We build rehabilitation equipment for hospitals. Our customers want a powered leg exoskeleton, carried in a wheeled frame, that walks stroke and spinal patients along ward corridors with a therapist behind.

1. Patients: 1.55 to 1.85 m tall, up to 80 kg, 340 to 420 mm across the hips.
2. Each hip and knee is driven with 50 N m continuously; knees reach 150 degrees a second. Hips move 80 degrees forward and 25 back, knees bend 95. Toes must not drop in the swing.
3. Patients board seated on a stool, hip joints 650 mm above the floor, and are then raised until both feet are clear.
4. In walking, the machine carries part of the patient's weight, and the trunk can rise and fall 50 mm.
5. If power fails, the patient stays up and can be lowered by hand. Patient and therapist can each stop the machine.
6. It passes a doorway 1,000 mm wide.
7. It weighs no more than 80 kg without the patient.
8. It runs on 48 V, draws at most 960 W, and works for 30 minutes without a mains lead.
9. Moving parts leave fingers the 25 mm of ISO 13854.
10. Cloth and padding that touch the patient come off for washing.
11. We expect to sell 100 a year. Works cost should stay under 15,000 euros.
12. We are a mid-sized machine builder with sheet-metal, welding, machining, painting and sewing shops. Local suppliers offer castings, mouldings, forgings, extrusions, printing, plating, springs and circuit boards.

# The design

The heaviest patient weighs 785 N. The waist, legs and drives that hang with him come to about 40 kg by my estimate, so the lift holds 1.18 kN. The joints are given: 50 N m. A limp leg held out in the sitting pose asks about 60 by my estimate, so the drives need a short peak above their rating.

**Four joints between two rails**

Width rules the layout. The doorway allows 1,000. Swivel castors at the rear let the therapist steer, and with both brake pedals swung outward they reach 97 beyond their pivots. Pivots 800 apart then give 994. The side rails stand over the castors, in 35 mm tube, with their inner faces 382.5 from the middle. I open the hips to 470 between the legs, which leaves 147.5 a side. Less 25 for fingers, a hip drive may be 122 long.

A two-stage planetary gearbox for this torque is some 90 long before it has a motor, so it loses. A strain-wave set of size 20, with a frameless 70 x 10 motor behind it, makes a drive 120 long from the output arm to the lid. The motor gives 0.75 N m at 3,500 rpm. Through 100 to 1, at about 70% efficiency, that is 52 N m and 210 degrees a second. A current limit holds the peak at 90 N m, under the gear's 107.

Ready-made joint actuators would save work, but at my guess of 2,500 euros each they would take 10,000 of the 15,000. So I buy gear, motor and bearing as components, and use one drive design at all four joints.

The output runs in a crossed roller bearing, 40 x 65 x 10, which takes the leg's side loads alone. Eight M4 screws clamp the arm to the shaft: 8 x 6.6 kN x 0.15 x 22 mm = 174 N m against the 90. Two dowels back them up. End stops are blocks in a groove of the arm, with a polyurethane buffer at each end. First contact comes 1 degree past the range, and the buffer is solid some 5 degrees later.

**A frame that is stiff but thin**

Aluminium looks right for an 80 kg limit. But to match 304 tube of 35 x 1.5 at the same diameter, it needs a wall of about 6.5 and weighs 1.6 kg a metre against 1.25. At 50 mm diameter it would save half the weight. The extra 15 mm then comes either out of the finger gap at the hips or onto the width, which goes to 1,009. I take stainless tube, TIG welded, and accept its weight. All bends share one radius of 53, so one die serves. The cross members are all at the rear, which leaves the front open. The patient's hips hang 330 behind the front axles.

**Carrying a trunk that bobs**

A trunk that moves 50 mm up and down once a second peaks at 157 mm/s. A stiff spindle lift that followed it under 1.18 kN would need 185 W and quick control. I put a spring between lift and waist instead. It has 9 N/mm and is drawn up by 66, so it gives 594 N at first and 1,134 after 60 mm of float. Less the hanging machine, that relieves the patient by about 200 to 740 N.

A 4 mm rope pulls on the spring from a self-locking worm winch. The winch gives 50 N m on a 36 mm radius, or 1,390 N, at 30 mm/s. The rope breaks at 11.3 kN, over nine times the load.

The waist runs on two 20 mm rods, 305 behind the hips. The overhang makes about 317 N m. Shared by bushes 180 apart on two rods, that is 880 N each. Their rating of 1,400 is for 50 km, so they last about 200 km.

**Fitting the patient**

Rows of pin holes would set leg length quickly, but they leave play at every step. I use a threaded rod in a tube, moved by a nut. Two flats on the rod take the leg's twist and bending, and screwing sleeve and nut together closes the tube's slit end on them. The rod is 42CrMo4, 20 outside, 10 inside and 16 over the flats. At the thread's root its section modulus is about 490 mm³, so it sees 100 MPa at 50 N m and 180 at 90. Fatigue at the thread's notch is still to be worked out. The price is patience: the full 130 mm takes 87 turns.

Thighs run from 360 to 490 and shanks from 408 to 539. One screw with left and right threads sets both hips, from 309 to 470 apart.

The ankle needs no motor to keep the toes up. A spring of 18 N/mm, pressed 9 mm, pushes with 164 N on a pin 17 mm behind the axis, or 2.8 N m. To keep the foot low, this axis lies only 23 above the footbed. That is below the patient's own ankle, so the cuffs shift slightly at each step.

**Making a hundred a year**

Moulds don't pay at this volume. A simple extrusion die does, for the fluted grips of the leg adjusters. Drive housings and waist arms are milled from 6061, and the legs' more highly loaded pieces, such as output arms and clamps, from 7075. Inside corners are rounded for ordinary cutters. Round pieces are turned. Cases and covers are laser-cut and folded from stock gauges. Shin shells are ABS sheet, bent hot. Pads are foam between two cloths, bound and sewn.

**Cables, assembly and service**

The battery and main board sit in rear cases. Hanging cables of 700 and 750 take up the lift's 535 of travel, and end in plugs under the upper case, so a leg comes off with its wiring. The frame is welded and painted first. Then come the winch, the waist on its rods, each leg as a unit with four bolts at the hip, the electrics and the harness.

**Check against the brief**

- Patients: met. Hips 309 to 470; by usual body proportions, 1.55 to 1.85 m asks for thighs of 380 to 453 and, to the low ankle axis, shanks of 419 to 504.
- Joints: speed and travel met, at 210 degrees a second, hip 92 forward and 25 back, knee 110. The steady 50 N m isn't shown: it needs 67% efficiency, and the 70 is a guess. That and the motor's heat must be measured. A limp leg held out exceeds the rating for a moment. With the thigh upright or back, a bent knee can bring the lower leg to the battery case; only the controller prevents that. A second channel, independent of it, must watch both angles and cut the motors in time; its sensors and the angles at which it cuts are still to be worked out.
- Toes: met for a limp foot, which with its plate, 1.9 kg at 65 by my estimate, asks 1.2 of the 2.8 N m; a stiff calf is to be tested.
- Boarding and lifting: met. The hips go down to 572, and the longest leg clears the floor by about 30 at the heel.
- Weight relief: met, with 60 mm of float.
- Power failure: met. The self-locking worm holds 42 N m, of its 50, and a hand crank lowers. A broken rope is a miss: there is one rope and no fall catch. A fall arrester between top beam and carriage must catch the patient; its size and anchors are still to be worked out, and its drop has to be tested. The joints have no holding brakes; a resistor across their supply lets them sink slowly, at a rate to be tested.
- Stopping: met for the therapist, with a button on the rear case. The patient's button is at the front of the right handrail, so a patient whose right arm is paralysed cannot reach it, and for him the need is missed. A second button must go on the left handrail, in series with this one; its cable's way to the main board is still to be worked out.
- Doorway: met, 888 with castors trailing and 994 at worst, which leaves only 3 a side.
- Mass: missed, at about 90 kg. The steel frame is the main reason. I know no cheap cure, so I ask the buyer whether 90 will do.
- Supply: running time met, as 720 Wh lasts 45 minutes even at 960 W. The draw is missed: the pack's protection stops at 20 A, or 1,092 W at a full charge of 54.6 V. The controller must cap it at 960.
- Finger gaps: missed at five places. At the top of the lift, the bush blocks stop 15 under the rod buffers; the top switch must go 10 lower, and the longest leg then clears the floor by about 20. The waist slides close on the posts, and their arms on the stop sleeves. The legs' length nuts close on the ankle blocks, and come within 5 of the knee yokes. All these need covers. As the trunk bobs, the rope's terminal lifts off the spring lug by up to 60 and comes down on it again. A tube on the lug, 70 high and 25 in the bore, must keep fingers out. The other gaps are met. Hip drives clear the rails by 27. The waist's handwheels pass them at 25.5, with a rim 19 wide; one of 32 would leave 12.5. The guide rods stand 335.5 from the middle, so the bush blocks pass the uprights at 25; with the rods at 350 it would be 10.5. At the widest hips and longest thighs, the knee drives would swing to within 12 of the rods if the hips went 28 degrees back; ending their travel at 25, which is all the brief asks, leaves 30. At the narrowest hips the foot plates pass each other by 27, and the shin brackets by 25. A width range down to 304 would leave only 22 and 20, so it ends at 309, and the brief needs no less than 340.
- Washing: met, with a hex key for some pads. The calf straps are glued to their shin shells, and the shoulder straps, with the back pad sewn to them, are stitched through the back plate's slots; they come off with shells and plate. The glued rubber insoles are wiped.
- Volume: met, as nothing needs a mould.
- Cost: not costed, which must be done before release. The shared drive, bought components and absence of moulds serve it.

The model below doesn't have the fall arrester, the motor cut-off, the left-hand button, the tube round the rope's terminal, the lower top switch, the covers at waist and length nuts or the power cap, and can't be released without them; the mass waits for the buyer's answer.

design.py (build123d, millimetres) builds the pieces and their assembly, and ends with product, the parts list, where each made piece names the folder of its shop programs. Its other words: bodies: what moves as one, the first standing still; joins: how the copies of a body hold; joints: a tree, each at 0 in the pose drawn; flexible: thin and springy; stops: copies that meet at the end of a range; couples: gears, screws, belts and cables; followers: pushed along until they touch; rolls: how it runs on the floor; springs: their two ends; cables: drawn only; order: each copy with the way it comes from, and how far; show: about six seconds of the product at work; along: threaded on before the wire is fixed; carries: the load of its use; yearly: how many are made in a year; spec: the ratings, loads, sizes and flows of such a product; drives: what moves each axis; tools: tool points with their payload; harnesses: wires and cables with their ends, holds and runs, cut to length; tolerances: datums, sizes and fits that matter, by piece. Part 1 of 6:

FILE: design.py
"""Framed lower-limb rehabilitation exoskeleton. +x is the patient's left, -y forward; the uprights stand at y = 0."""
import math
from collections import defaultdict, namedtuple

from build123d import *


# Stock sheet and plate
T12, T15, T19, T30, T34, T48, T64, T79, T95 = 1.21, 1.52, 1.9, 3.04, 3.42, 4.76, 6.35, 7.94, 9.53
PITCH = {3: 0.5, 4: 0.7, 5: 0.8, 6: 1, 8: 1.25, 12: 1.75}  # ISO 261 coarse
CLEAR = {3: 3.4, 4: 4.5, 5: 5.5, 6: 6.6, 8: 9}  # ISO 273 medium
CAP_HEAD = {3: 5.5, 4: 7, 5: 8.5, 6: 10, 8: 13}  # ISO 4762
CLINCH_HOLE, RIVET_NUT_HOLE = {4: 5.4, 5: 6.4}, 6
PIN_PRESS = 0.02  # holes for pins m6, ISO 8734, are reamed so much under size
DOWEL_TIGHT, DOWEL_FREE = 6 - PIN_PRESS, 6.03

# Castors
WHEEL_D, WHEEL_W, CASTOR_H, CASTOR_TRAIL, CASTOR_T = 100, 26, 135, 36, 2.5
PAD_W, PAD_L, CASTOR_HOLES = 66, 96, (46, 72)

# Tube frame
SIDE_X, TUBE_D, BEND_R = 400, 35, 53
TUBE_WALL, BEAM_WALL = 1.5, 2
EAR = 6  # a notched tube ends this far short of the axis of the tube that it meets
RAIL_Z = CASTOR_H + T79 + TUBE_D / 2
LOOP_Z, MID_Z, HAND_Z, PUSH_Z = 622, 828, 976, 1277
NOSE_Y, LOOP_Y, HAND_Y, POST_Y, REAR_Y, PUSH_Y, TAIL_Y = -688, -668, -597, -505, 190, 200, 265
BUMPERS, BUMPER_L = (-591, 28), 65
WAY_D, WAY_LOOP_Z, WAY_LOOP_D = 16, 760, 12  # the front cables' way through the right-hand tubes
WAY_CASE, WAY_Z, WAY_LINER_L = (-SIDE_X, 120), MID_Z - 5, 40

# Top beam and pulley
BEAM_L, BEAM_W, BEAM_H, BEAM_Z, BEAM_R = 833, 40, 100, 1379, 4
FASCIA_L, FASCIA_H, FASCIA_D = 840, 105, 21.3
FASCIA_SCREWS = [(-380, -37), (380, -37)]
MONITOR_SCREWS = [(x, z) for x in (-140, 140) for z in (2, 36)]
ROPE_D, ROPE_R, PULLEY_D, PULLEY_W = 4, 36, 80, 14  # ROPE_R: to the rope's middle on drum and pulley
PULLEY_SPAN, ROPE_LEAN = 86, 10  # the second pulley and the winch lean alike, so that the rope runs square onto both
RISER_X = -2 * ROPE_R - PULLEY_SPAN  # where the rope rises from the drum
PULLEY_BUSH_D, PULLEY_SLOT, LEANING_PIN_L = 17, (PULLEY_SPAN + PULLEY_D + 14, 30, 7), 35
KEEPER_PIN_R, KEEPER_PIN_ANGLES = PULLEY_D / 2 + 4.5, ((10, 65), (130, 175))  # pins close to the rims keep a slack rope in the grooves

# Rear cases: width, depth, height
CONTROL_CASE, CONTROL_Z = (830, 175, 265), 835
CONTROL_Y = 45  # the carriage passes the case at 30, and at 27 under the rated patient (ISO 13854, fingers: 25)
STAY_Z = (CONTROL_Z + 10, CONTROL_Z + CONTROL_CASE[2] - 3)  # a flat on each upright carries the case's front
BATTERY_CASE, BATTERY_Y = (596, 130, 205), 45
CASE_LIP = 20
BATTERY_Z = CONTROL_Z - BATTERY_CASE[2]
CASE_TOP = CONTROL_Z + CONTROL_CASE[2]
BATTERY = (270, 90, 130)  # 13 x 6 cells 18650
BATTERY_AT, BATTERY_FOOT = (0, 105), 152
DRUM_X, DRUM_DROP, DRUM_L = RISER_X - ROPE_R, 466, 36  # DRUM_DROP: along the rope from the leaning pulley
DRUM_Y, ROPE_PLANE = -45, -28  # from the motor's face; the working turns lie 2 behind to 9 before the pulley's plane: 1.1 degrees of fleet at most
ROPE_HOLE, ROPE_TAIL, ROPE_START, ROPE_SCREWS = 4.5, 21, DRUM_L - 5.5, (18, 27)  # two set screws grip the rope's end in the drum
WINCH_HAT, WINCH_PCD, WINCH_SHAFT = (116, 220), 75, 18
HAT_Z = CONTROL_Z + CONTROL_CASE[2] / 2  # the bracket spans the case's front from fold to fold
WINCH_FEET, HAT_WEB = [(x, z) for x in (-71, 71) for z in (-101, 0, 101)], (-62, 150)  # the web's ends, from the drum's axis
ROPE_KEEPER, ROPE_KEEPER_SCREWS = (16, DRUM_L - 9, 40), (-11, 11)  # two blocks, 1 off the turns on the drum
SLACK_SWITCH, SLACK_AT, SLACK_SCREWS = (24, 16, 40), (ROPE_R - 20, 95), (-13, 13)  # from the drum's axis
WINCH_MOTOR, ROPE_WAY = (-200, 38, 35), (16, 16, 55)
CRANK_HOLE, CRANK_D, CRANK_CLIPS = 20, 8, (-45, 45)  # a crank in the motor's end lowers the patient without power
MAIN_BOARD, MAIN_HOLES, MAIN_AT = (200, 120), (190, 110), (130, 965)
PANEL_Y, STOP_X, SWITCH_X, CHARGE_X = 150, 60, (150, 200), 260
LEG_EXITS = [(364, 100), (334, 135)]  # sockets for the hip's and the knee's cable under the case
BATTERY_EXIT, BATTERY_HOLE, MONITOR_EXIT = (250, 100), 30, (10, 80)
TIE_MOUNTS = [(-70, 160), (-70, 185), (-15, 108), (228, 133), (200, 157), (40, 133), (62, 157)]

# Lift
GUIDE_X, GUIDE_Y, GUIDE_D, GUIDE_L = 335.5, -5, 20, 1000
CLAMP_Z, CLAMP_H, CLAMP_GAP = 347, 46, 0.5
POST_EARS, GUIDE_EARS, CLAMP_ROWS = 27.5, 20, (9, 37)
ROD_WASHER, ROD_WASHER_X = (5.3, 20, 1.5), GUIDE_X - SIDE_X + 16  # the guide rod stands on two washers, under its clamp and its cap
GUIDE_CAP_T, GUIDE_CAP_SCREW = 17, (11, 12)
LIFT_RANGE, FLOAT, BUFFER_H = (-360, 190), 60, 10
LIFT_TOP = 175  # the top switch stops the carriage here, whatever its load: 25 for fingers under the beam, and the longest leg 40 off the floor
REED, REED_SCREWS, MAGNET, MAGNET_Z = (23, 6, 14), (-7, 7), (35, 2), -160  # the switch in the case and its magnet on a bush block
REED_X, REED_LEAD = GUIDE_X - 20, 15  # the reed lies beside the magnet's track, where the field runs along its blades, and trips so far before the magnet is level with it
BALL_BUSH_D, BALL_BUSH_L = 32, 80  # LM20LUU
BLOCK_X, BLOCK_Y, BLOCK_BORE, BLOCK_NECK = (283.5, 357.5), (-26, 14.5), BALL_BUSH_D + 0.03, 26  # the blocks pass the uprights at 25 (ISO 13854, fingers)
BLOCK_Z = (-178, 82)  # the bushes' middles are 180 apart: 880 N on each with the rated patient
BLOCK_SCREWS = [(x, z) for x in (293.5, 310.5) for z in (-55, 55)]
LUG_W, LUG_H, LUG_SCREW = 56, 25, 19
LUG_Z = -42  # so low on the carriage that the rope's terminal stays 25 under the beam with the whole lift and the whole float
SPRING_D, SPRING_WIRE, SPRING_COILS, SPRING_FREE, SPRING_L = 38, 5.5, 30, 334, 268  # 9 N/mm, 600 to 1140 N over the float
STEM_D, STEM_Z, STEM_THREADS = 12, (-353, LUG_H + 14), (100, 17)  # the lower thread is long enough to take its nut under the free spring
STEM_WASHER, STEM_NUT_H, LUG_BUSH_D = (13, 37, 3), 10.8, 16
SPRING_GUIDE = (13, 25, SPRING_L - FLOAT - BUFFER_H)

# Waist
WAIST_Y, WAIST_Z, WAIST_H = -105, 1047, 146
PLATE_Y = BLOCK_Y[0] - T64  # the carriage plate's front
END_X, END_W, END_FRONT, END_R, END_POCKET, END_SEAT = 281, 54, 55, 30, 36, 14
WAIST_ROD_D, WAIST_ROD_Z, BUSH_D = 16, 50, 20
LEAD_D, LEAD, JOURNAL_D = 16, 4, 12  # Tr16 x 4
NUT_D, NUT_SCREW = 26, 19
SLIDE_X, SLIDE_W, SLIDE_D, SLIDE_H = 162, 50, 40, 128
SLIDE_SCREWS = [(y, z) for y in (-12, 12) for z in (-30, 30)]
SLIDE_DOWEL, HANGER_DOWEL = 31, 21  # dowels take the hip's torque into the waist
BAR_T, BAR_H, BAR_HOLE = 20, 40, 18
POST_X, POST_T, POST_TOP = 86.5, 20, 1400  # the posts rise behind the back pad and stiffen the back plate
POST_MID = POST_X + POST_T / 2
PLATE_ROWS, BELT_ROWS = (981, 1260, 1388), (1113, 1135)  # heights of the screws in the posts
BELT_SPIGOT = (10, 4)  # the belt's sleeves stand so deep in the posts
WIDEST = 25  # stop sleeves leave 27 for fingers between hip drive and rails (ISO 13854: 25)
WIDTH_RANGE = (POST_X + POST_T - SLIDE_X, WIDEST)  # 309 to 470 between the hips
WIDTH_STOP = (WAIST_ROD_D + 0.2, 22, END_X + END_POCKET - SLIDE_X - SLIDE_W - BAR_T - WIDEST)  # bore, outside, length
HANDWHEEL_X, HANDWHEEL_D, HANDWHEEL_W, HANDWHEEL_HUB = 338, 95, 19, 14  # the rims pass the rails at 25.5
CLIPS = [(322, -120), (294, -100)]  # cable clips under a waist end, hip and knee
BACK_Y, BACK_T, BACK_W, BACK_TOP, SLOT_DROP, SLOT_W = -126, 12, 260, 1512, 24, 9

# Joint drive, along its axis from the middle of the ring that carries it
BARREL_D, RING_T, MOTOR_D = 88, 12, 92
TIE_R, TIE_COUNT = 39, 5  # the screws that tie ring, gear housing, bearing plate and motor housing
ROLLER_BORE, ROLLER_D, ROLLER_Z, ROLLER_W = 40, 65, -1.5, 10  # crossed roller bearing 4010
SEAL_BORE, SEAL_D, SEAL_W = 50, 58, 4
SPLINE_D, SPLINE_W, SPLINE_PCD, SPLINE_SCREWS, SPLINE_PD = 70, 7.5, 62, 12, 50.8  # strain wave set, size 20
CUP_Z, CUP_L, CUP_BOSS, CUP_BORE, CUP_PCD, CUP_SCREWS, CUP_T = 12, 21.3, 32, 16, 24, 8, 4.3
WAVE_BORE, WAVE_L, RATIO = 9, 12.2, 100
GRIP_T = 0.15  # a diamond-coated shim under the cup: its eight M3 screws then hold 190 N m
SPLINE_Z = CUP_Z + CUP_L
GEAR_TOP, MOTOR_Z, BOSS_TOP = 46.5, 49.5, 63
KEY_Z, KEY_FLOOR, KEY_W, KEY_L, SHAFT_BORE = 39.5, 2.7, 3, 8, 3.5
STATOR_D, STATOR_Z, STATOR_L, ROTOR_BORE, WINDING_ROOM = 70, 58.5, 10, 40, 67.5
HUB_TOP, BOARD_Z, BOARD_D, BOARD_T, STANDOFF_L = 71.5, 75.5, 85, 1.6, 12
LID_Z, LID_T = BOARD_Z + BOARD_T + STANDOFF_L, T30
POLE_RING = (30, 38, 2)
SENSE_D, SENSE_Z, SENSE_L, SENSE_THREAD, SENSE_SLOT = 3, 9, 64.8, 6.5, (1.2, 0.8)
SENSE_BUSH_D, SENSE_BUSH_L = 4.5, 5
SENSE_SEAT = SENSE_BUSH_D - 0.01
ANGLE_MAGNET_BORE, ANGLE_MAGNET_D, ANGLE_MAGNET_T = 6, 12, 2  # its bore lies well outside the encoder's Hall circle, so that the field there is even
JOINT_RATED, JOINT_PEAK = 50, 90  # N m: the motor gives 52 through the gear; the current limit keeps the peak under the gear's 107
ENTRY_Z, ENTRY_D, ENTRY_ANGLE = 82.5, 9, 45
SHROUD, SHROUD_R, SHROUD_Z, SHROUD_SCREWS, FLANGE_T = (100, 104), 15, (17, 66), (83, 87), 3
FAN, FAN_T, FAN_HOLES, FAN_OPENING, GUARD_WIRE = 50, 10, 40, 42, 1.2
FAN_Z = sum(SHROUD_Z) / 2
ARM_Z, ARM_W, ARM_L, ARM_PCD, ARM_SCREWS = (-28, -7), 54, 90, 30, 8
ARM_POCKET, ARM_DOWELS, ARM_DOWEL_DEPTH = 3.2, 2, 7  # the screws clamp the output bearing; dowels between them lock the arm to the shaft
ARM_DOWEL_FIT, ARM_DOWEL_POSITION = 4.006, 0.02  # the shaft's holes are reamed 4 H7, and drawn at the middle of that band
ARM_PILOT = ROLLER_BORE + 0.1  # the dowels alone locate the arm: its pocket is free on the shaft
STEP, SOCKET_Y = 12, 48  # a link's tube lies STEP inboard of the ring above it, and starts SOCKET_Y from the axis
CAP_SCREWS = [(x, y) for x in (-21, 21) for y in (-65, -82)]
# End stop: a block on two pins in the ring runs in a groove of the output arm, which has a buffer at each end
STOP_R, STOP_D, STOP_PIN_L, STOP_PINS = 37.5, 6, 28, (8, 22)  # the pins stand so many degrees from the block's upper end, clear of the ties
STOP_ARC, STOP_MARGIN = 150, 1  # a joint's range and its block together, and how far beyond the range the block first touches a buffer
STOP_TRACK_R, STOP_GROOVE_W, STOP_GROOVE_DEPTH, STOP_CORNER, STOP_PLAY = 33.75, 16.5, 16, 3.5, 0.5
STOP_BLOCK_H = STOP_GROOVE_DEPTH - STOP_PLAY - ARM_Z[1] - RING_T / 2
STOP_BUFFER_W, STOP_BUFFER_ARC = 14, 27  # it bulges until it fills the groove, and is then solid
STOP_GROOVE_ARC = STOP_ARC + 2 * (STOP_MARGIN + STOP_BUFFER_ARC)
NECK_W, HANGER_BOLTS, HANGER_NOTCH = 56, (28, 22), (12, 3)
YOKE_Y, YOKE_W, YOKE_SCREWS, YOKE_RECESS = (54, 90), 32, (64, 82), (30, 2)
YOKE_DOWEL = sum(YOKE_SCREWS) / 2  # a dowel through yoke and rod takes the leg's twist

# Legs
HIP_X, HIP_Y, HIP_Z = 238, -310, 932
THIGH, SHANK = 370, 456
TOE_UP = 8  # the sprung foot rests so far raised
HIP_RANGE, KNEE_RANGE, ANKLE_RANGE = (-25, 92), (0, 110), (-30 - TOE_UP, 20 - TOE_UP)  # from a straight leg, and from the foot at rest
SITTING = 70  # the hip's flexion while the patient sits down
POSE = {"left": (14, 2), "right": (-15, 4)}  # flexion of hip and knee
LEG_TUBE_D, LEG_ROD_D, LEG_PITCH = 26, 20, 1.5  # M20 x 1.5
LEG_BORE, TUBE_BORE = LEG_ROD_D + 0.03, LEG_ROD_D + 0.5
ROD_FLATS, FLAT_END, FLAT_RUNOUT, THREAD_L = 16, 39, 6.35, 209  # the flats end so far from the rod's foot; the thread begins at its top
FLAT_TOLERANCE = 0.02
ROD_BORE = 10
GUIDE_BORE, GUIDE_FLATS, GUIDE_DEPTH = LEG_ROD_D + 0.1, ROD_FLATS + 0.06, 60  # the tube's end takes the rod's twist and bending on its flats
COLLET_L, COLLET_SLIT, CONE_L, CONE_ANGLE = 30, 2.4, 7, 10
SLIPPER_L, SLIPPER_PIN = 12, 11  # a bronze head steadies the rod in its tube, and ends its stroke on the guide
LOCK_GAP = 0.8  # sleeve and nut stand so far apart: screwed together, they close the tube's slit end on the rod and lock the length
FLUTED_D, FLUTES, NUT_L, SPIGOT_D, SPIGOT_L = 40, 16, 40, 33, 12  # M33 x 1.5
NUT_UP, INSERT_D, NUT_LIP = 25, 28, 2  # the tube reaches NUT_UP into the fluted part of the nut
COLLAR_D, COLLAR_Z, COLLAR_T = 30, (38.5, 46.5), 2.5  # the tube's collar, from its end, and the bronze ring on it
Link = namedtuple("Link", "tube sleeve rod rod_end travel")
THIGH_LINK = Link(202, 37, 244, THIGH - 56, (-10, 120))
SHANK_LINK = Link(289, 90, 231, SHANK - 31, (-48, 83))
THIGH_CUFF_X, THIGH_CLAMP_Z, THIGH_CLAMP_H, BAND_SCREWS = 107, -132, 35, (30, 49)
SHIN_CUFF_X, SHIN_Z, SHIN_Y, SHIN_CLAMP_H = 116, -111, -88, 65
SHIN_NECK, SHIN_SLOT, SHIN_SCREWS, LEVER_AT, SHIN_GRUB = 22, 18, (-33, -58), (22, -34), (0, -19.5, -38)
SHIN_LAP, SHIN_LEG = 5, 12  # where the bracket lies on its clamp, and its thickness there
CUFF_KEY, CUFF_KEY_FLOOR = (5, 32, 3), 11.3  # DIN 6885-3; keys take the cuffs' torque into the tubes
CUFF_KEYWAY = (CUFF_KEY[0] + 0.03, CUFF_KEY_FLOOR + CUFF_KEY[2] + 0.1)
CUFF_KEYS = {THIGH_LINK: (1, THIGH_CLAMP_Z), SHANK_LINK: (-1, SHIN_Z - 28)}  # behind or before the tube, and under the joint's axis
ANKLE_W, ANKLE_Y, ANKLE_Z, AXLE_D, AXLE_COLLAR_D, ANKLE_BUSH_L = 26, (-20, 31), (-23, 56), 18, 54, 20
ANKLE_PIN_D, ANKLE_PIN_L, ANKLE_PIN_R, ANKLE_PIN_DIP = 8, 32, 20, 30  # a crank pin behind the axle bears the spring and meets the stops
PLUNGER_D, PLUNGER_L, PLUG_D, PLUG_PITCH = 15, 6, 16, 1
PLUNGER_Z = ANKLE_PIN_D / 2 - ANKLE_PIN_R * math.sin(math.radians(ANKLE_PIN_DIP))
ANKLE_SPRING = (14.5, 2.4, 10.5, 58, 49)
PLUG_L, ANKLE_WASHER = ANKLE_Z[1] - PLUNGER_Z - PLUNGER_L - ANKLE_SPRING[4], (6.4, 24, 2)
FOOT_X, STIRRUP_W, STIRRUP_L, STIRRUP_Z, FOOT_SCREWS = 128, 104, 56, -25, (50, 32)
FOOT_OUT, INSOLE_T = 8, 2  # the plates lie so far outboard under their stirrups, and pass each other by 27 at the narrowest hips
FOOT_OUTLINE = [(48, 70), (50, -20), (67, -80), (67, -150), (34, -202)]
TOE_Y, TOE_ANGLE, TOE_R, SOLE_T = -125, 18, 40, 3
AXLE_COLLAR = HIP_X - 2 * STEP - ANKLE_W / 2 - 0.3 - FOOT_X - STIRRUP_W / 2 - T64

# Screens
MOUNT_Z, MOUNT_W, MOUNT_H, MOUNT_L, MOUNT_CLAMP_H = 848, 52, 50, 101, 72
FRONT_STOP_D, FRONT_STOP_Z, FRONT_SCREWS = 16, 21, [(-18, 9), (18, 9)]
ARM_POINTS = [(0, 0, 22), (62, -88, 222), (2, -8, 342)]  # shoulder, elbow and wrist of the bought arm
ARM_FOOT = -86
SCREEN, SCREEN_TURN = (208, 146), -38
MONITOR, MONITOR_Z, VESA = (250, 170), 1422, 75

# Padded parts. A band's path is its inner face seen along its axis: lengths, and (angle, radius), to the left if positive.
# Its rows are (x, lower edge, upper edge). Each has a foam liner between an inner cloth and a cover, and a binding sewn round all three.
# Its holes are (leg of the path, from that leg's middle, z); a screw's head lies in a wider well in the foam. A notch in its end is (depth, height). Shaped edges are lofted through sections a step apart.
Band = namedtuple("Band", "start heading path rows corner holes hole_d well notch step", defaults=((), 0, (), CLEAR[4], 0, None, 7))
FOAM, CLOTH, WEBBING, TAPE = 4, 0.5, 1.5, 1  # the cloth is coated 1000 den nylon; the webbing bears 9 kN
THIN_FOAM = 2  # in what is folded back
PAD, THIN_PAD, BINDING, BINDING_T, NOTCH_R = FOAM + 2 * CLOTH, THIN_FOAM + 2 * CLOTH, 6, 0.3, 3
HOOK_T, LOOP_T = 1.5, 2
FOLD_R = (HOOK_T + LOOP_T) / 2
# A tab is sewn on at its root, goes through a steel loop at its fold, and is laid back on itself as far as its end, with hook and loop between.
# These three are places along a band's path. Drawn tighter, its end goes on to a loop field on the strap.
Tab = namedtuple("Tab", "band under width root fold end t corner", defaults=(WEBBING, 0))
CLOTH_WASHER = (4.3, 12, 1.6)
BACK_PAD, BACK_PAD_Z, BACK_FOAM = (310, 475, 24), 1220, 20
SHOULDER_PAD, SHOULDER_X, SHOULDER_Z, WEBBING_W = (62, 300, 18), 78, 1296, 38
WEBBING_ROWS = [(0, -WEBBING_W / 2, WEBBING_W / 2)]
PAD_FRONT = BACK_Y - BACK_T - TAPE - BACK_FOAM - 2 * CLOTH
STRAP_Y = PAD_FRONT - PAD
BELT_Y, BELT_Z = PAD_FRONT - 2 * WEBBING - T48 - PAD, 1100
BELT = Band((-29, -220), 0, [154, (90, 88), 44, (90, 88), 250, (90, 88), 44, (90, 88), 94], [(-213, -12, 90), (0, -52, 46), (213, -12, 90)])  # it opens between the groin straps
BELT_FRONT, BELT_BAR, BELT_BAR_Z = BELT_Y + BELT.start[1], (2 * POST_MID + 26, 42), sum(BELT_ROWS) / 2
FLAP_TURN, FLAP_R = 21, 88 + PAD + HOOK_T + LOOP_T  # the flap is sewn to the belt's left half, and clings to the right one
BELT_FLAP = Band((-125 - FLAP_R * math.sin(math.radians(FLAP_TURN)), -132 - FLAP_R * math.cos(math.radians(FLAP_TURN))), -FLAP_TURN,
                 [(FLAP_TURN, FLAP_R), 94, (20, 29), (-20, 29), 31], [(-162, -42, 74), (-70, -54, 66), (20, -62, 42)], 14)
BELT_TAB, BELT_TAB_Z = Tab(BELT, PAD, 100, 192, 314, 206, THIN_PAD, 14), 36
SEAT_PAD, SEAT_PAD_Z = (420, 104, 12), 930
GROIN_X, GROIN_LOW, BUCKLE_Z = 56, 860, 1038
KEEPER, KEEPER_Z = Band((-22.5, 0), 270, [3, (90, 3), 39, (90, 3), 3], [(0, -25, 25)]), 1350
THIGH_RING = ((-89, -1), 270, [7, (90, 62), 54, (90, 62), 16, (90, 62), 54, (90, 62), 7])
THIGH_BACK = 70
THIGH_SIDE = Band((27, THIGH_BACK), 180, [54, (90, 62), 16, (90, 62), 54])  # from the back, across the ring's opening, to the front
THIGH_WRAP = Band(*THIGH_RING, [(-89, -250, 22), (0, -238, 38), (89, -196, 46)])
THIGH_STRAP = Band(*THIGH_RING, [(-89, -238, -160), (0, -218, -140), (89, -186, -110)])
THIGH_GUARD = Band((-5, -THIGH_BACK), 0, [32, (62, 62)], [(0, -55, 55)], 14)  # it lies under the tab and its steel loop
THIGH_TAB, THIGH_EYE = Tab(THIGH_STRAP, 2 * PAD + THIN_PAD, 76, 134, 221, 146, THIN_PAD, 12), Tab(THIGH_SIDE, 2 * PAD, 50, 108, 189, 160)
KNEE_TAB = Tab(THIGH_SIDE, PAD, WEBBING_W, 100, 232, 150)
THIGH_TAB_Z, KNEE_TAB_Z, PADDLE_LOOP_Z, PADDLE_W = -191, -322, -173, 56
PADDLE_SLOPE, PADDLE_RUN = 29.1, 37.9
PADDLE_LOOP = Band((27 + 72 * math.cos(math.radians(45)), 8 + 72 * math.sin(math.radians(45))), 135,
                   [(45 - PADDLE_SLOPE, 72), PADDLE_RUN, (PADDLE_SLOPE, 2), PADDLE_W, (PADDLE_SLOPE, 2), PADDLE_RUN, (45 - PADDLE_SLOPE, 72)], WEBBING_ROWS)
KNEE_STRAP = Band(*THIGH_RING, [(-89, -350, -276), (-20, -368, -292), (89, -304, -236)])
SHIN_R, SHIN_FLAT, SHIN_FOAM, SHELL_T, PAD_TURN, SHELL_TURN = 43, 76, 8, 3, 51, 28
SPACER_D, SPACER_NECK, STRAP_ROOM = 12, 6.6, 8


def shin_arc(angle, half_height, corner, hole_d, notch=None):
    """A band that lies on the front of the shin and turns back by this angle at each side."""
    a = math.radians(angle)
    return Band((-SHIN_FLAT / 2 - SHIN_R * math.sin(a), SHIN_R * (1 - math.cos(a))), -angle, [(angle, SHIN_R), SHIN_FLAT, (angle, SHIN_R)], [(0, -half_height, half_height)],
                corner, [(1, *at) for at in SHIN_HOLES], hole_d, notch=notch)


# At the narrowest hips the cuff is set 22 further out in its bracket's slots, and the pads pass each other, the shells by 35.
SHIN_HOLES, SHIN_NOTCH = ((0, -SHIN_SLOT), (0, SHIN_SLOT)), (SHIN_R * math.radians(PAD_TURN - SHELL_TURN), WEBBING_W + 6)
SHIN_PAD, SHIN_SHELL = shin_arc(PAD_TURN, 97, 12, 10, SHIN_NOTCH), shin_arc(SHELL_TURN, 82, 28, SPACER_NECK + 0.4)
SHELL_UNDER = SHIN_FOAM + 2 * CLOTH + TAPE
SHIN_STACK = SHELL_UNDER + SHELL_T
CALF_UNDER = SHIN_STACK + PAD
CALF_STRAP = Band((39, 48), 90, [6, (90, SHIN_R), 34, (90, SHIN_R), 11, (90, SHIN_R), SHIN_FLAT, (SHELL_TURN, SHIN_R)], [(0, -41, 41)], 0, [(6, *at) for at in SHIN_HOLES], SPACER_D + 0.4)
CALF_BACK = Band((SHIN_FLAT / 2 + SHIN_R, SHIN_R), 90, CALF_STRAP.path[4::-1])  # the strap's rear part, turned over
CALF_SIDE = Band((10, -CALF_UNDER), 0, [28, (SHELL_TURN, SHIN_R + CALF_UNDER), (90, 2), 20, (-SHELL_TURN, 10), 40, (90, SHIN_R + CALF_UNDER)])  # through the pad's notch
CALF_TAB, CALF_EYE = Tab(CALF_BACK, CALF_UNDER, WEBBING_W, 58, 145, 84), Tab(CALF_SIDE, 0, WEBBING_W, 0, 159, 138)
HEEL_X = STIRRUP_W / 2 - PAD
HEEL_SCREWS = [(-17, 8), (17, 8)]
HEEL_CUP = Band((HEEL_X, -30), 90, [60, (90, 40), 14, (90, 40), 60], [(-47, -12, 64), (-28, 30, 72), (0, -4, 75), (28, 30, 72), (47, -12, 64)],
                0, [(leg, *at) for leg in (0, 4) for at in HEEL_SCREWS], well=CLOTH_WASHER[1] + 0.5, step=4)
INSTEP_STRAP = Band((STIRRUP_W / 2, 0), 90, [22, (86, STIRRUP_W / 2)], [(0, -21, 21)])  # instep and toe straps are two halves, which a tab draws together
FOOT_TAB_W = 25
INSTEP_TAB = Tab(INSTEP_STRAP._replace(path=[INSTEP_STRAP.path[0], (180, STIRRUP_W / 2)]), PAD, FOOT_TAB_W, 18, 124, 76)
INSTEP_AT, INSTEP_LEAN = (0, 0, 42), 30
TOE_SCREW_X, TOE_FOOT = 43, 26
TOE_STRAP = Band((TOE_SCREW_X - TOE_FOOT / 2, 0), 0, [TOE_FOOT, (90, 6), 6, (90, 28), 30], [(0, -20, 20)], 0, [(0, 0, 0)], well=CLOTH_WASHER[1] + 0.5)
TOE_TAB = Tab(TOE_STRAP._replace(path=[*TOE_STRAP.path[:-1], 80]), PAD, FOOT_TAB_W, 42, 126, 86)
TOE_STRAP_Y = -103

X, Y, Z = Vector(1, 0, 0), Vector(0, 1, 0), Vector(0, 0, 1)
UP, DOWN = (Align.CENTER, Align.CENTER, Align.MIN), (Align.CENTER, Align.CENTER, Align.MAX)
CUT = Mode.SUBTRACT


# ---------------------------------------------------------------- Features

def facing(at, way):
    return Plane(Vector(at), z_dir=way).location


def polar(r, angle, z=0):
    return (r * math.cos(math.radians(angle)), r * math.sin(math.radians(angle)), z)


def circle_of(r, count, z, start=0):
    return [polar(r, start + 360 * k / count, z) for k in range(count)]


def corners(a, b):
    return [(u * a / 2, v * b / 2) for u in (-1, 1) for v in (-1, 1)]


def block(xs, ys, zs, mode=Mode.ADD):
    with Locations((sum(xs) / 2, sum(ys) / 2, sum(zs) / 2)):
        Box(*(abs(b - a) for a, b in (xs, ys, zs)), mode=mode)


def boss(at, way, d, length):
    with Locations(facing(at, way)):
        Cylinder(d / 2, length, align=UP)


def drill(spots, face, d, depth):
    """Holes that start at the spots, in a face that looks along `face`."""
    with Locations(*[facing(p, face) for p in spots]):
        Cylinder(d / 2, depth, align=DOWN, mode=CUT)


def drill_point(at, d):
    """The cone under a hole that is drilled from above."""
    with Locations(at):
        Cone(0, d / 2, 0.3 * d, align=DOWN, mode=CUT)


def tap(spots, face, d, depth):
    """Blind metric threads; the core hole goes two pitches deeper."""
    drill(spots, face, d, depth)
    drill(spots, face, round(d - PITCH[d] + 0.01, 1), depth + 2 * PITCH[d])


def counterbore(spots, face, size, depth, sunk):
    drill(spots, face, CLEAR[size], depth)
    drill(spots, face, CAP_HEAD[size] + 0.6, sunk)


def lead_in(spots, face, d, size=0.5):
    with Locations(*[facing(p, face) for p in spots]):
        Cone(d / 2, d / 2 + size, size, align=DOWN, mode=CUT)


def countersink(spots, face, size, depth):
    drill(spots, face, CLEAR[size], depth)
    lead_in(spots, face, CLEAR[size], (2.24 * size - CLEAR[size]) / 2)  # ISO 10642


def outline(points, plane=Plane.XY):
    """A closed sketch through (u, v) or (u, v, corner radius)."""
    with BuildSketch(plane) as sketch:
        with BuildLine():
            Polyline(*[p[:2] for p in points], close=True)
        make_face()
        for p in points:
            if len(p) > 2 and p[2]:
                fillet(sketch.vertices().sort_by_distance((*p[:2], 0))[0], p[2])
    return sketch.sketch


def panel(w, h, r, plane=Plane.XY):
    with BuildSketch(plane) as sketch:
        RectangleRounded(w, h, r)
    return sketch.sketch


def folded(points, t, r, plane):
    """The section of a sheet with square bends of inner radius r; the metal lies to the left of the points."""
    ways = [(Vector(b) - Vector(a)).normalized() for a, b in zip(points, points[1:])]
    near, far = [], []
    for k, p in enumerate(points):
        a, b = ways[max(k - 1, 0)], ways[min(k, len(ways) - 1)]
        turn = round(a.cross(b).Z)
        q = Vector(p) + Z.cross(a + b if turn else a) * t
        near.append((*p, {0: 0, 1: r + t, -1: r}[turn]))
        far.append((q.X, q.Y, {0: 0, 1: r, -1: r + t}[turn]))
    return outline(near + far[::-1], plane)


def turned(start, outside, inside=(), edge=0.4):
    """Half section (r, z) of a turned piece from steps (diameter, up to z); its outer corners are chamfered."""
    def steps(rows):
        return [p for (d, z), low in zip(rows, [start] + [z for _, z in rows]) for p in ((d / 2, low), (d / 2, z))]
    points = steps(outside) + steps(inside or [(0, outside[-1][1])])[::-1]
    section = []
    for a, p, b in zip(points[-1:] + points, points, points[1:] + points[:1]):
        u, v = Vector(p) - Vector(a), Vector(b) - Vector(p)
        if p[0] and edge and u.cross(v).Z > 0 and min(u.length, v.length) > 2.6 * edge:
            section += [tuple(Vector(p) - u.normalized() * edge)[:2], tuple(Vector(p) + v.normalized() * edge)[:2]]
        else:
            section.append(p)
    return section


def blended(section, z, rise, run):
    """A cone in place of the notch at the foot of a shoulder."""
    r, k = min((r, k) for k, (r, level) in enumerate(section) if level == z)
    return section[:k] + [(r + rise, z), (r, z + run)] + section[k + 1:]


def spin(section):
    revolve(outline(section, Plane.XZ), Axis.Z)


def groove(root, z, width, out):
    revolve(outline([(root / 2, z), (out / 2 + 1, z), (out / 2 + 1, z + width), (root / 2, z + width)], Plane.XZ), Axis.Z, mode=CUT)


def ring(bore, d, length):
    with BuildPart() as part:
        Cylinder(d / 2, length, align=UP)
        Cylinder(bore / 2, length, align=UP, mode=CUT)
    return part.part


def other_hand(shape):
    with BuildPart() as part:
        add(shape)
        mirror(about=Plane.YZ, mode=Mode.REPLACE)
    return part.part


def arc_slot(r, first, arc, width, plane):
    with BuildSketch(plane) as sketch:
        SlotArc(Edge.make_circle(r, start_angle=first, end_angle=first + arc), width)
    return sketch.sketch


def walk(band, step):
    """Each leg of a band's path as a list of (point, outward normal), no more than step apart."""
    at, heading, legs = Vector(band.start), band.heading, []
    for move in band.path:
        if isinstance(move, tuple):
            angle, radius = move
            count = max(2, math.ceil(math.radians(abs(angle)) * radius / step))
            radius = math.copysign(radius, angle)
            centre = at + Vector(polar(radius, heading + 90))
            normals = [Vector(polar(1, heading - 90 + angle * k / count)) for k in range(count + 1)]
            legs.append([(centre + n * radius, n) for n in normals])
            heading += angle
        else:
            count = math.ceil(move / step)
            legs.append([(at + Vector(polar(move * k / count, heading)), Vector(polar(1, heading - 90))) for k in range(count + 1)])
        at = legs[-1][-1][0]
    return legs


def leg_length(move):
    return math.radians(abs(move[0])) * move[1] if isinstance(move, tuple) else move


def path_length(band):
    return sum(map(leg_length, band.path))


def stretch(band, a, b, out=0):
    """The part of a band from a to b along its path, moved outward by `out`; it may run on past either end."""
    path, s, start = [], 0, None
    for k, (move, ((p, n), *_)) in enumerate(zip(band.path, walk(band, 1000))):
        length = leg_length(move)
        first, last = a - s if not k else max(a - s, 0), b - s if k == len(band.path) - 1 else min(b - s, length)
        s += length
        if last - first < 0.01:
            continue
        if isinstance(move, tuple):
            (angle, radius), side = move, math.copysign(1, move[0])
            normal = n.rotate(Axis.Z, angle * first / length)
            start = start or (p + (normal - n) * radius * side, normal)
            path.append((angle * (last - first) / length, radius + side * out))
        else:
            start = start or (p + Z.cross(n) * first, n)
            path.append(last - first)
    p, n = start
    return band._replace(start=p + n * out, heading=math.degrees(math.atan2(n.Y, n.X)) + 90, path=path, holes=())


def point_on(band, s):
    return walk(stretch(band, s, s + 1), 1000)[0][0]


def way_back(tab, end, out):
    return [(-move[0], move[1]) if isinstance(move, tuple) else move for move in stretch(tab.band, tab.end, end, tab.under + out).path[::-1]]


def folded_back(tab, stitched=False):
    """A tab as a band. An eye's end comes down behind the fold and is stitched."""
    lower = stretch(tab.band, tab.root, tab.fold, tab.under)
    upper = way_back(tab, tab.fold, 2 * (tab.t + FOLD_R))
    if stitched:
        radius = lower.path[-1][1]
        turn = JOG_L / (radius + 2 * tab.t + FOLD_R)
        lean = math.degrees(turn) / 2
        upper = [(-60 - lean, JOG), (60 - lean, JOG), *way_back(tab, tab.fold - turn * (radius - tab.under), 2 * (tab.t + FOLD_R) - JOG)]
    return lower._replace(path=[*lower.path, (-180, FOLD_R + tab.t), *upper], rows=[(0, -tab.width / 2, tab.width / 2)], corner=tab.corner)


def band_edges(band, x, inset):
    """Lower and upper edge at x, on the smooth curves through the band's rows."""
    shares = [math.prod((x - o[0]) / (r[0] - o[0]) for o in band.rows if o is not r) for r in band.rows]
    return sum(s * r[1] for s, r in zip(shares, band.rows)) + inset, sum(s * r[2] for s, r in zip(shares, band.rows)) - inset


Layer = namedtuple("Layer", "band under t")


def inner_cloth(band, under=0):
    return Layer(band._replace(hole_d=band.well or band.hole_d), under, CLOTH)


def liner(band, under=0, foam=FOAM):
    return Layer(inner_cloth(band).band, under + CLOTH, foam)


def cover(band, under=0, foam=FOAM):
    return Layer(band, under + CLOTH + foam, CLOTH)


def rim(band, inset, out):
    """The outline of a band with shaped edges, `inset` within them."""
    legs = walk(stretch(band, inset, path_length(band) - inset), band.step)
    stations = [legs[0][0], *[s for leg in legs for s in leg[1:]]]
    low, high = [[p + n * out + Z * band_edges(band, p.X, inset)[k] for p, n in stations] for k in (0, 1)]
    return Wire([Edge.make_spline(low), Edge.make_line(low[-1], high[-1]), Edge.make_spline(high[::-1]), Edge.make_line(high[0], low[0])])


def binding(band, under=0, foam=FOAM):
    """Tape that is folded round a padded band's edge; it is pressed flat where another piece lies on it."""
    t = foam + 2 * CLOTH
    with BuildPart() as part:
        if len(band.rows) > 1 and not band.corner:
            section = [(0, 0), (BINDING, 0), (BINDING, -BINDING_T), (-BINDING_T, -BINDING_T), (-BINDING_T, t + BINDING_T), (BINDING, t + BINDING_T), (BINDING, t), (0, t)]
            rims = [rim(band, inset, under + out) for inset, out in section]
            add(Solid(Shell([face for k in range(len(rims)) for face in Shell.make_loft([rims[k - 1], rims[k]], ruled=True).faces()])))
        else:
            add(layer(band, under - BINDING_T, t + 2 * BINDING_T, -BINDING_T))
            add(layer(band, under - 2 * BINDING_T, t + 4 * BINDING_T, BINDING), mode=CUT)
            add(layer(band._replace(holes=()), under, t), mode=CUT)
    return part.part


def layer(band, under, t, inset=0):
    """One layer of a band, t thick, lying on layers that are `under` thick; its edges stand back by `inset`."""
    if inset:
        band = stretch(band, inset, path_length(band) - inset)
    legs = walk(band, 1000)
    ends = [(legs[0][0], -1), (legs[-1][-1], 1)]
    low, high = min(r[1] for r in band.rows), max(r[2] for r in band.rows)
    spare = 20 if len(band.rows) > 1 else -inset
    with BuildPart() as part:
        with BuildSketch(Plane.XY.offset(low - spare)):
            with BuildLine():
                for leg in legs:
                    for out in (under, under + t):
                        (Line if len(leg) == 2 else ThreePointArc)(*[p + n * out for p, n in leg])
                for (p, n), _ in ends:
                    Line(p + n * under, p + n * (under + t))
            make_face()
        extrude(amount=high - low + 2 * spare, dir=Z)
        if len(band.rows) > 1:
            stations = [s for leg in walk(band, band.step) for s in leg[1:]][:-1]
            first, last = [(p + Z.cross(n) * 0.4 * way, n) for (p, n), way in ends]
            frames = []
            for p, n in [first, *stations, last]:
                z0, z1 = band_edges(band, p.X, inset)
                a, b = p + n * (under - 1.5), p + n * (under + t + 1.5)
                frames.append(Wire.make_polygon([a + Z * z0, b + Z * z0, b + Z * z1, a + Z * z1]))
            add(Solid.make_loft(frames), mode=Mode.INTERSECT)
        for (p, n), way in ends * bool(band.corner):
            r, run = band.corner - inset, 1.5 * band.corner
            across = Plane(p + n * (under + t / 2), x_dir=Z.cross(n) * way, z_dir=n * way)
            for z, before, up in zip(band_edges(band, p.X, inset), band_edges(band, (p - across.x_dir * run).X, inset), (-1, 1)):
                corner = [(0, z, r), (-run, before + up * 0.05 * (len(band.rows) > 1)), (-run, z + up * run), (1, z + up * run), (1, z - up * run), (0.01, z - up * run)]
                extrude(outline(corner, across), (t + 1) / 2 + (r / 10) ** 2, both=True, mode=CUT)
        if band.notch:
            (depth, height), (p, n) = band.notch, point_on(band, path_length(band) - band.notch[0])
            across = Plane(p + n * under + Z.cross(n) * depth, x_dir=Z.cross(n), z_dir=n)
            extrude(panel(2 * depth, height + 2 * inset, NOTCH_R + inset, across), t + depth, both=True, mode=CUT)
        for leg, along, z in band.holes:
            (a, n), (b, _) = legs[leg]
            drill([(a + b) / 2 + Z.cross(n) * along + n * (under + t) + Z * z], n, band.hole_d, t)
    return part.part


# ---------------------------------------------------------------- Frame

# Centre lines of the bent tubes, in their own plane
LOOP_PATH = [(-EAR, 0), (LOOP_Y, 0), (LOOP_Y, LOOP_Z - MID_Z), (POST_Y, LOOP_Z - MID_Z), (POST_Y, RAIL_Z + EAR - MID_Z)]
HANDRAIL_PATH = [(-EAR, 0), (HAND_Y, 0), (HAND_Y, MID_Z + EAR - HAND_Z)]
PUSH_PATH = [(-SIDE_X, EAR), (-SIDE_X, PUSH_Y), (SIDE_X, PUSH_Y), (SIDE_X, EAR)]
LOOP_WAY = (LOOP_Y + TUBE_D / 2, WAY_LOOP_Z - MID_Z, 0)
UPRIGHT_TOP, REAR_POST_TOP = BEAM_Z - BEAM_H / 2 - RAIL_Z, CONTROL_Z - RAIL_Z


def notches(path):
    """The middles of the tubes that the two ends of a path meet."""
    return [Vector(a) + (Vector(a) - Vector(b)).normalized() * EAR for a, b in (path[:2], path[:-3:-1])]


def bent_tube(path, meets):
    """A frame tube bent along a path; each end is notched for a tube that runs along `meets`."""
    with BuildPart() as part:
        with BuildLine() as line:
            FilletPolyline(*path, radius=BEND_R)
        with BuildSketch(Plane(Vector(path[0]), x_dir=Z, z_dir=Vector(path[1]) - Vector(path[0]))):
            Circle(TUBE_D / 2)
            Circle(TUBE_D / 2 - TUBE_WALL, mode=CUT)
        sweep(path=line.line)
        with Locations(*[facing(at, way) for at, way in zip(notches(path), meets)]):
            Cylinder(TUBE_D / 2, 2 * TUBE_D, mode=CUT)
    return part.part


def straight_tube(start, end):
    with BuildPart() as part:
        with BuildSketch(Plane.XY.offset(start)):
            Circle(TUBE_D / 2)
            Circle(TUBE_D / 2 - TUBE_WALL, mode=CUT)
        extrude(amount=end - start)
    return part.part


def make_low_rail():
    return straight_tube(NOSE_Y, TAIL_Y)

def notched_post(top):
    with BuildPart() as part:
        add(straight_tube(EAR, top))
        drill([(0, TUBE_D, 0)], Y, TUBE_D, 2 * TUBE_D)
    return part.part


CLAMP_DOWEL_Z, CLAMP_DOWEL_HOLE = CLAMP_Z + CLAMP_H / 2 - RAIL_Z, 6.1


def upright(inward):
    with BuildPart() as part:
        add(notched_post(UPRIGHT_TOP))
        drill([inward * TUBE_D / 2 + Z * CLAMP_DOWEL_Z], inward, CLAMP_DOWEL_HOLE, 8)  # sets the rod clamp's height and turn
    return part.part


def make_left_upright():
    return upright(-X)


def make_right_upright():
    with BuildPart() as part:
        add(upright(X))
        drill([(0, TUBE_D / 2, WAY_Z - RAIL_Z)], Y, WAY_D, TUBE_D)  # straight on from the loop's bore
    return part.part


WAY_LINER = turned(-WAY_LINER_L, [(WAY_D + 0.08, 0), (WAY_D + 5, 3)], [(12, 3)], 0.7)


def make_cable_liner():
    """Pushed in from behind after painting, it leads the front cables straight through both walls of the upright."""
    with BuildPart() as part:
        spin(WAY_LINER)
    return part.part


def make_case_stay():
    with BuildPart() as part:
        Box(CONTROL_Y - TUBE_D / 2, STAY_Z[1] - STAY_Z[0], T30)
    return part.part


def make_rear_post():
    return notched_post(REAR_POST_TOP)


def make_left_loop():
    return bent_tube(LOOP_PATH, (Y, X))


def make_right_loop():
    with BuildPart() as part:
        add(make_left_loop())
        drill([LOOP_WAY], X, WAY_LOOP_D, 8)
    return part.part


def make_handrail():
    return bent_tube(HANDRAIL_PATH, (Y, X))


def make_push_handle():
    return bent_tube(PUSH_PATH, (Z, Z))


def make_castor_pad():
    with BuildPart() as part:
        extrude(panel(PAD_W, PAD_L, 2), T79)
        drill([(x, y, T79) for x, y in corners(*CASTOR_HOLES)], Z, 6, T79)
    return part.part


def make_rail_end():
    low = -TUBE_D / 2 - T79
    with BuildPart() as part:
        extrude(outline([(-PAD_W / 2, low, 2), (PAD_W / 2, low, 2), (PAD_W / 2, -6, 3), (-PAD_W / 2, -6, 3)]), T30, dir=Z)
        boss((0, 0, 0), Z, TUBE_D, T30)
    return part.part


def beam_nuts(s):
    return [(x, s * BEAM_W / 2, z) for x, z in FASCIA_SCREWS + MONITOR_SCREWS * (s > 0)]


# From the beam's middle: the pulley over the holder, and the leaning one over the drum; their axes lie along y
PULLEYS = Pos(-ROPE_R, GUIDE_Y, 0), Pos(RISER_X + ROPE_R, 0, 0) * Rot(ROPE_LEAN, 0, 0)
PULLEY_AXES = Y, Y.rotate(Axis.X, ROPE_LEAN)
WINCH = Pos(DRUM_X, 0, BEAM_Z) * Rot(ROPE_LEAN, 0, 0) * Pos(0, -ROPE_PLANE, -DRUM_DROP)


def keeper_pins(y):
    return [(at.position.X + x, y, z) for at, angles in zip(PULLEYS, KEEPER_PIN_ANGLES) for x, z, _ in (polar(KEEPER_PIN_R, angle) for angle in angles)]


def make_top_beam():
    with BuildPart() as part:
        with BuildSketch(Plane.YZ):
            RectangleRounded(BEAM_W, BEAM_H, BEAM_R)
            RectangleRounded(BEAM_W - 2 * BEAM_WALL, BEAM_H - 2 * BEAM_WALL, BEAM_R - BEAM_WALL, mode=CUT)
        extrude(amount=BEAM_L / 2, both=True)
        extrude(panel(*PULLEY_SLOT, Plane((RISER_X / 2, 0, -BEAM_H / 2))), BEAM_WALL, mode=CUT)
        drill([(s * GUIDE_X, GUIDE_Y, -BEAM_H / 2) for s in (-1, 1)], -Z, GUIDE_D + 0.03, BEAM_WALL)
        drill([(s * GUIDE_X, GUIDE_Y, BEAM_H / 2) for s in (-1, 1)], Z, GUIDE_D + 1, BEAM_WALL)  # the guide rods go in here
        drill(keeper_pins(BEAM_W / 2), Y, DOWEL_TIGHT, BEAM_W)
        for at, axis in zip(PULLEYS, PULLEY_AXES):
            drill([at.position + axis * BEAM_W], axis, PULLEY_BUSH_D, 2 * BEAM_W)
        for s in (-1, 1):
            drill(beam_nuts(s), Y * s, RIVET_NUT_HOLE, BEAM_WALL)
            lead_in(beam_nuts(s), Y * s, RIVET_NUT_HOLE)
    return part.part


def fascia(screws):
    """A tray that lies on one side of the beam, with its back on y = 0."""
    w, h, edge = FASCIA_L / 2, FASCIA_H / 2, 2 * T15
    with BuildPart() as part:
        extrude(folded([(-w, FASCIA_D - T15), (-w, -T15), (w, -T15), (w, FASCIA_D - T15)], T15, T15, Plane.XY.offset(-h)), FASCIA_H - edge, dir=Z)
        extrude(folded([(FASCIA_D - T15, h), (-T15, h), (-T15, 0)], T15, T15, Plane.YZ), w - edge, both=True)
        drill([(s * (w - edge), FASCIA_D, h - edge) for s in (-1, 1)], Y, 1.6, 2 * FASCIA_D)  # corner reliefs
        drill([(x, 0, z) for x, z in screws], Y, CLEAR[4], T15)
    return part.part


def make_front_fascia():
    return fascia(FASCIA_SCREWS)


def make_rear_fascia():
    return fascia(FASCIA_SCREWS + MONITOR_SCREWS)


def case_screws(size):
    w, _, h = size
    return [(x, z) for x in (40 - w / 2, 0, w / 2 - 40) for z in (12, h - 12)]


def case(size):
    """Front, floor and top in one channel, with lips for the cover; the origin is the middle of the lower front edge."""
    w, d, h = size
    with BuildPart() as part:
        extrude(folded([(d, h - CASE_LIP), (d, h), (0, h), (0, 0), (d, 0), (d, CASE_LIP)], T12, T12, Plane.YZ), w / 2, both=True)
        drill([(x, d, z) for x, z in case_screws(size)], Y, CLINCH_HOLE[4], T12)
    return part.part


def case_cover(size):
    w, d, h = size
    x = w / 2 + 2 * T15
    with BuildPart() as part:
        extrude(folded([(x, 1), (x, d + T15), (-x, d + T15), (-x, 1)], T15, T15, Plane.XY), h, dir=Z)
        drill([(x, d + T15, z) for x, z in case_screws(size)], Y, CLEAR[4], T15)
        with BuildSketch(Plane.XZ.offset(-d)):  # vents
            with Locations(*[(s * w / 4, h / 2 + 12 * k) for s in (-1, 1) for k in range(-3, 4)]):
                SlotOverall(80, 4)
        extrude(amount=-T15, mode=CUT)
    return part.part


MAIN_SCREWS = corners(*MAIN_HOLES) + [(0, -MAIN_HOLES[1] / 2), (0, MAIN_HOLES[1] / 2)]
REED_Z, ROPE_KEY_Z = WAIST_Z + MAGNET_Z + LIFT_TOP + REED_LEAD, WINCH.position.Z - (WINCH.position.Y - CONTROL_Y) * math.tan(math.radians(ROPE_LEAN))


def make_control_case():
    h = CONTROL_CASE[2]
    with BuildPart() as part:
        add(case(CONTROL_CASE))
        drill([(DRUM_X + x, 0, HAT_Z + z - CONTROL_Z) for x, z in WINCH_FEET], -Y, CLEAR[5], T12)
        drill([(MAIN_AT[0] + x, 0, MAIN_AT[1] + z - CONTROL_Z) for x, z in MAIN_SCREWS], -Y, 4.2, T12)
        drill([(REED_X + x, 0, REED_Z - CONTROL_Z) for x in REED_SCREWS], -Y, CLEAR[3], T12)
        drill([(WAY_CASE[0], WAY_CASE[1] - CONTROL_Y, 0)], -Z, WAY_LOOP_D, T12)
        drill([(s * x, y - CONTROL_Y, 0) for s in (-1, 1) for x, y in LEG_EXITS], -Z, 16.2, T12)
        drill([(BATTERY_EXIT[0], BATTERY_EXIT[1] - CONTROL_Y, 0)], -Z, BATTERY_HOLE, T12)
        for (x, y), d in (((STOP_X, PANEL_Y), 22.3), ((CHARGE_X, PANEL_Y), 16.2), (MONITOR_EXIT, ENTRY_D)):
            drill([(x, y - CONTROL_Y, h)], Z, d, T12)
        for x in SWITCH_X:
            block((x - 9.6, x + 9.6), (PANEL_Y - CONTROL_Y - 6.5, PANEL_Y - CONTROL_Y + 6.5), (h - T12, h), CUT)
        block((RISER_X - ROPE_WAY[0] / 2, RISER_X + ROPE_WAY[0] / 2), (0, ROPE_WAY[1]), (h - ROPE_WAY[2], h), CUT)
        drill([(DRUM_X - r, 0, ROPE_KEY_Z - CONTROL_Z) for r in ROPE_SCREWS], -Y, CLEAR[5], T12)  # for the key that frees the rope
    return part.part


CRANK_AT = (WINCH * Pos(WINCH_MOTOR)).position
CRANK_WAY = (-CONTROL_CASE[0] / 2 - 2 * T15, CRANK_AT.Y - CONTROL_Y, CRANK_AT.Z - CONTROL_Z)


def make_control_cover():
    with BuildPart() as part:
        add(case_cover(CONTROL_CASE))
        drill([CRANK_WAY], -X, CRANK_HOLE, T15)
    return part.part


BATTERY_SCREWS = corners(2 * BATTERY_FOOT, 30)


def make_battery_case():
    with BuildPart() as part:
        add(case(BATTERY_CASE))
        drill([(BATTERY_EXIT[0], BATTERY_EXIT[1] - BATTERY_Y, BATTERY_CASE[2])], Z, BATTERY_HOLE, T12)
        drill([(x, BATTERY_AT[1] - BATTERY_Y + y, 0) for x, y in BATTERY_SCREWS], -Z, CLEAR[4], T12)
    return part.part


def make_battery_cover():
    return case_cover(BATTERY_CASE)


def make_battery_strap():
    x, y, foot, h = BATTERY[0] / 2 + 0.3, BATTERY[1] / 2 + 0.3, BATTERY_FOOT + 9, BATTERY[2]
    with BuildPart() as part:
        extrude(folded([(-foot, 0), (-x, 0), (-x, h), (x, h), (x, 0), (foot, 0)], T19, T19, Plane.XZ), 25, both=True)
        extrude(folded([(-y, h - 25), (-y, h), (y, h), (y, h - 25)], T19, T19, Plane.YZ), 25, both=True)
        drill([(x, y, 0) for x, y in BATTERY_SCREWS], -Z, CLINCH_HOLE[4], T19)
    return part.part


KEEPER_Y = DRUM_Y + DRUM_L / 2
HAT_FEET = Plane(WINCH.inverse() * Pos(DRUM_X, CONTROL_Y + T12, HAT_Z))  # the case's front, as the winch sees it


def make_winch_bracket():
    """A hat with tapered sides: its feet lie on the case, and its web, on y = 0, leans with the rope."""
    (w, h), (u, v), (low, high), bend = WINCH_HAT, SLACK_AT, HAT_WEB, 10
    x, foot = w / 2 - T30, WINCH_FEET[-1][0] + 9
    side = [(-bend, low), (-bend, high), *[tuple(HAT_FEET.from_local_coords((0, bend, z)))[1:] for z in (h / 2, -h / 2)]]
    with BuildPart() as part:
        extrude(folded([(x, bend), (x, 0), (foot, 0)], T30, 4, HAT_FEET), h / 2, both=True)
        extrude(outline(side, Plane.YZ.offset(x)), T30, dir=X)
        mirror(about=Plane.YZ)
        extrude(folded([(-x, -bend), (-x, -T30), (x, -T30), (x, -bend)], T30, 4, Plane.XY.offset(low)), high - low, dir=Z)
        drill([HAT_FEET.from_local_coords((x, 0, z)) for x, z in WINCH_FEET], -HAT_FEET.y_dir, CLINCH_HOLE[5], T30)
        drill([(x, 0, z) for x, z, _ in circle_of(WINCH_PCD / 2, 4, 0, 45)], Y, CLEAR[6], T30)
        drill([(0, 0, 0)], Y, 50.2, T30)
        drill([(w / 2, KEEPER_Y, z) for z in ROPE_KEEPER_SCREWS], X, CLEAR[5], w)
        drill([(u, 0, v + z) for z in SLACK_SCREWS], Y, CLEAR[4], T30)
        drill([(u, 0, v)], Y, ENTRY_D, T30)
    return part.part


def make_rope_keeper():
    with BuildPart() as part:
        Box(*ROPE_KEEPER)
        drill([(ROPE_KEEPER[0] / 2, 0, z) for z in ROPE_KEEPER_SCREWS], X, 5, ROPE_KEEPER[0])
    return part.part


DRUM = turned(0, [(88, DRUM_L)], [(WINCH_SHAFT, DRUM_L)])
DRUM_GROOVE = (2 * ROPE_R - ROPE_D, 3, DRUM_L - 6, 88)
DRUM_KEY = (6, 11.8)  # keyway to DIN 6885


def make_rope_drum():
    with BuildPart() as part:
        spin(DRUM)
        groove(*DRUM_GROOVE)
        block((0, DRUM_KEY[1]), (-DRUM_KEY[0] / 2, DRUM_KEY[0] / 2), (0, DRUM_L), CUT)
        drill([(-DRUM_GROOVE[0] / 2, 0, ROPE_START)], -X, ROPE_HOLE, ROPE_TAIL)
        tap([(-r, 0, 0) for r in ROPE_SCREWS], -Z, 6, ROPE_START)
    return part.part


PULLEY = turned(-PULLEY_W / 2, [(PULLEY_D, PULLEY_W / 2)], [(28, -5), (31.98, PULLEY_W / 2)])  # bearing 6201
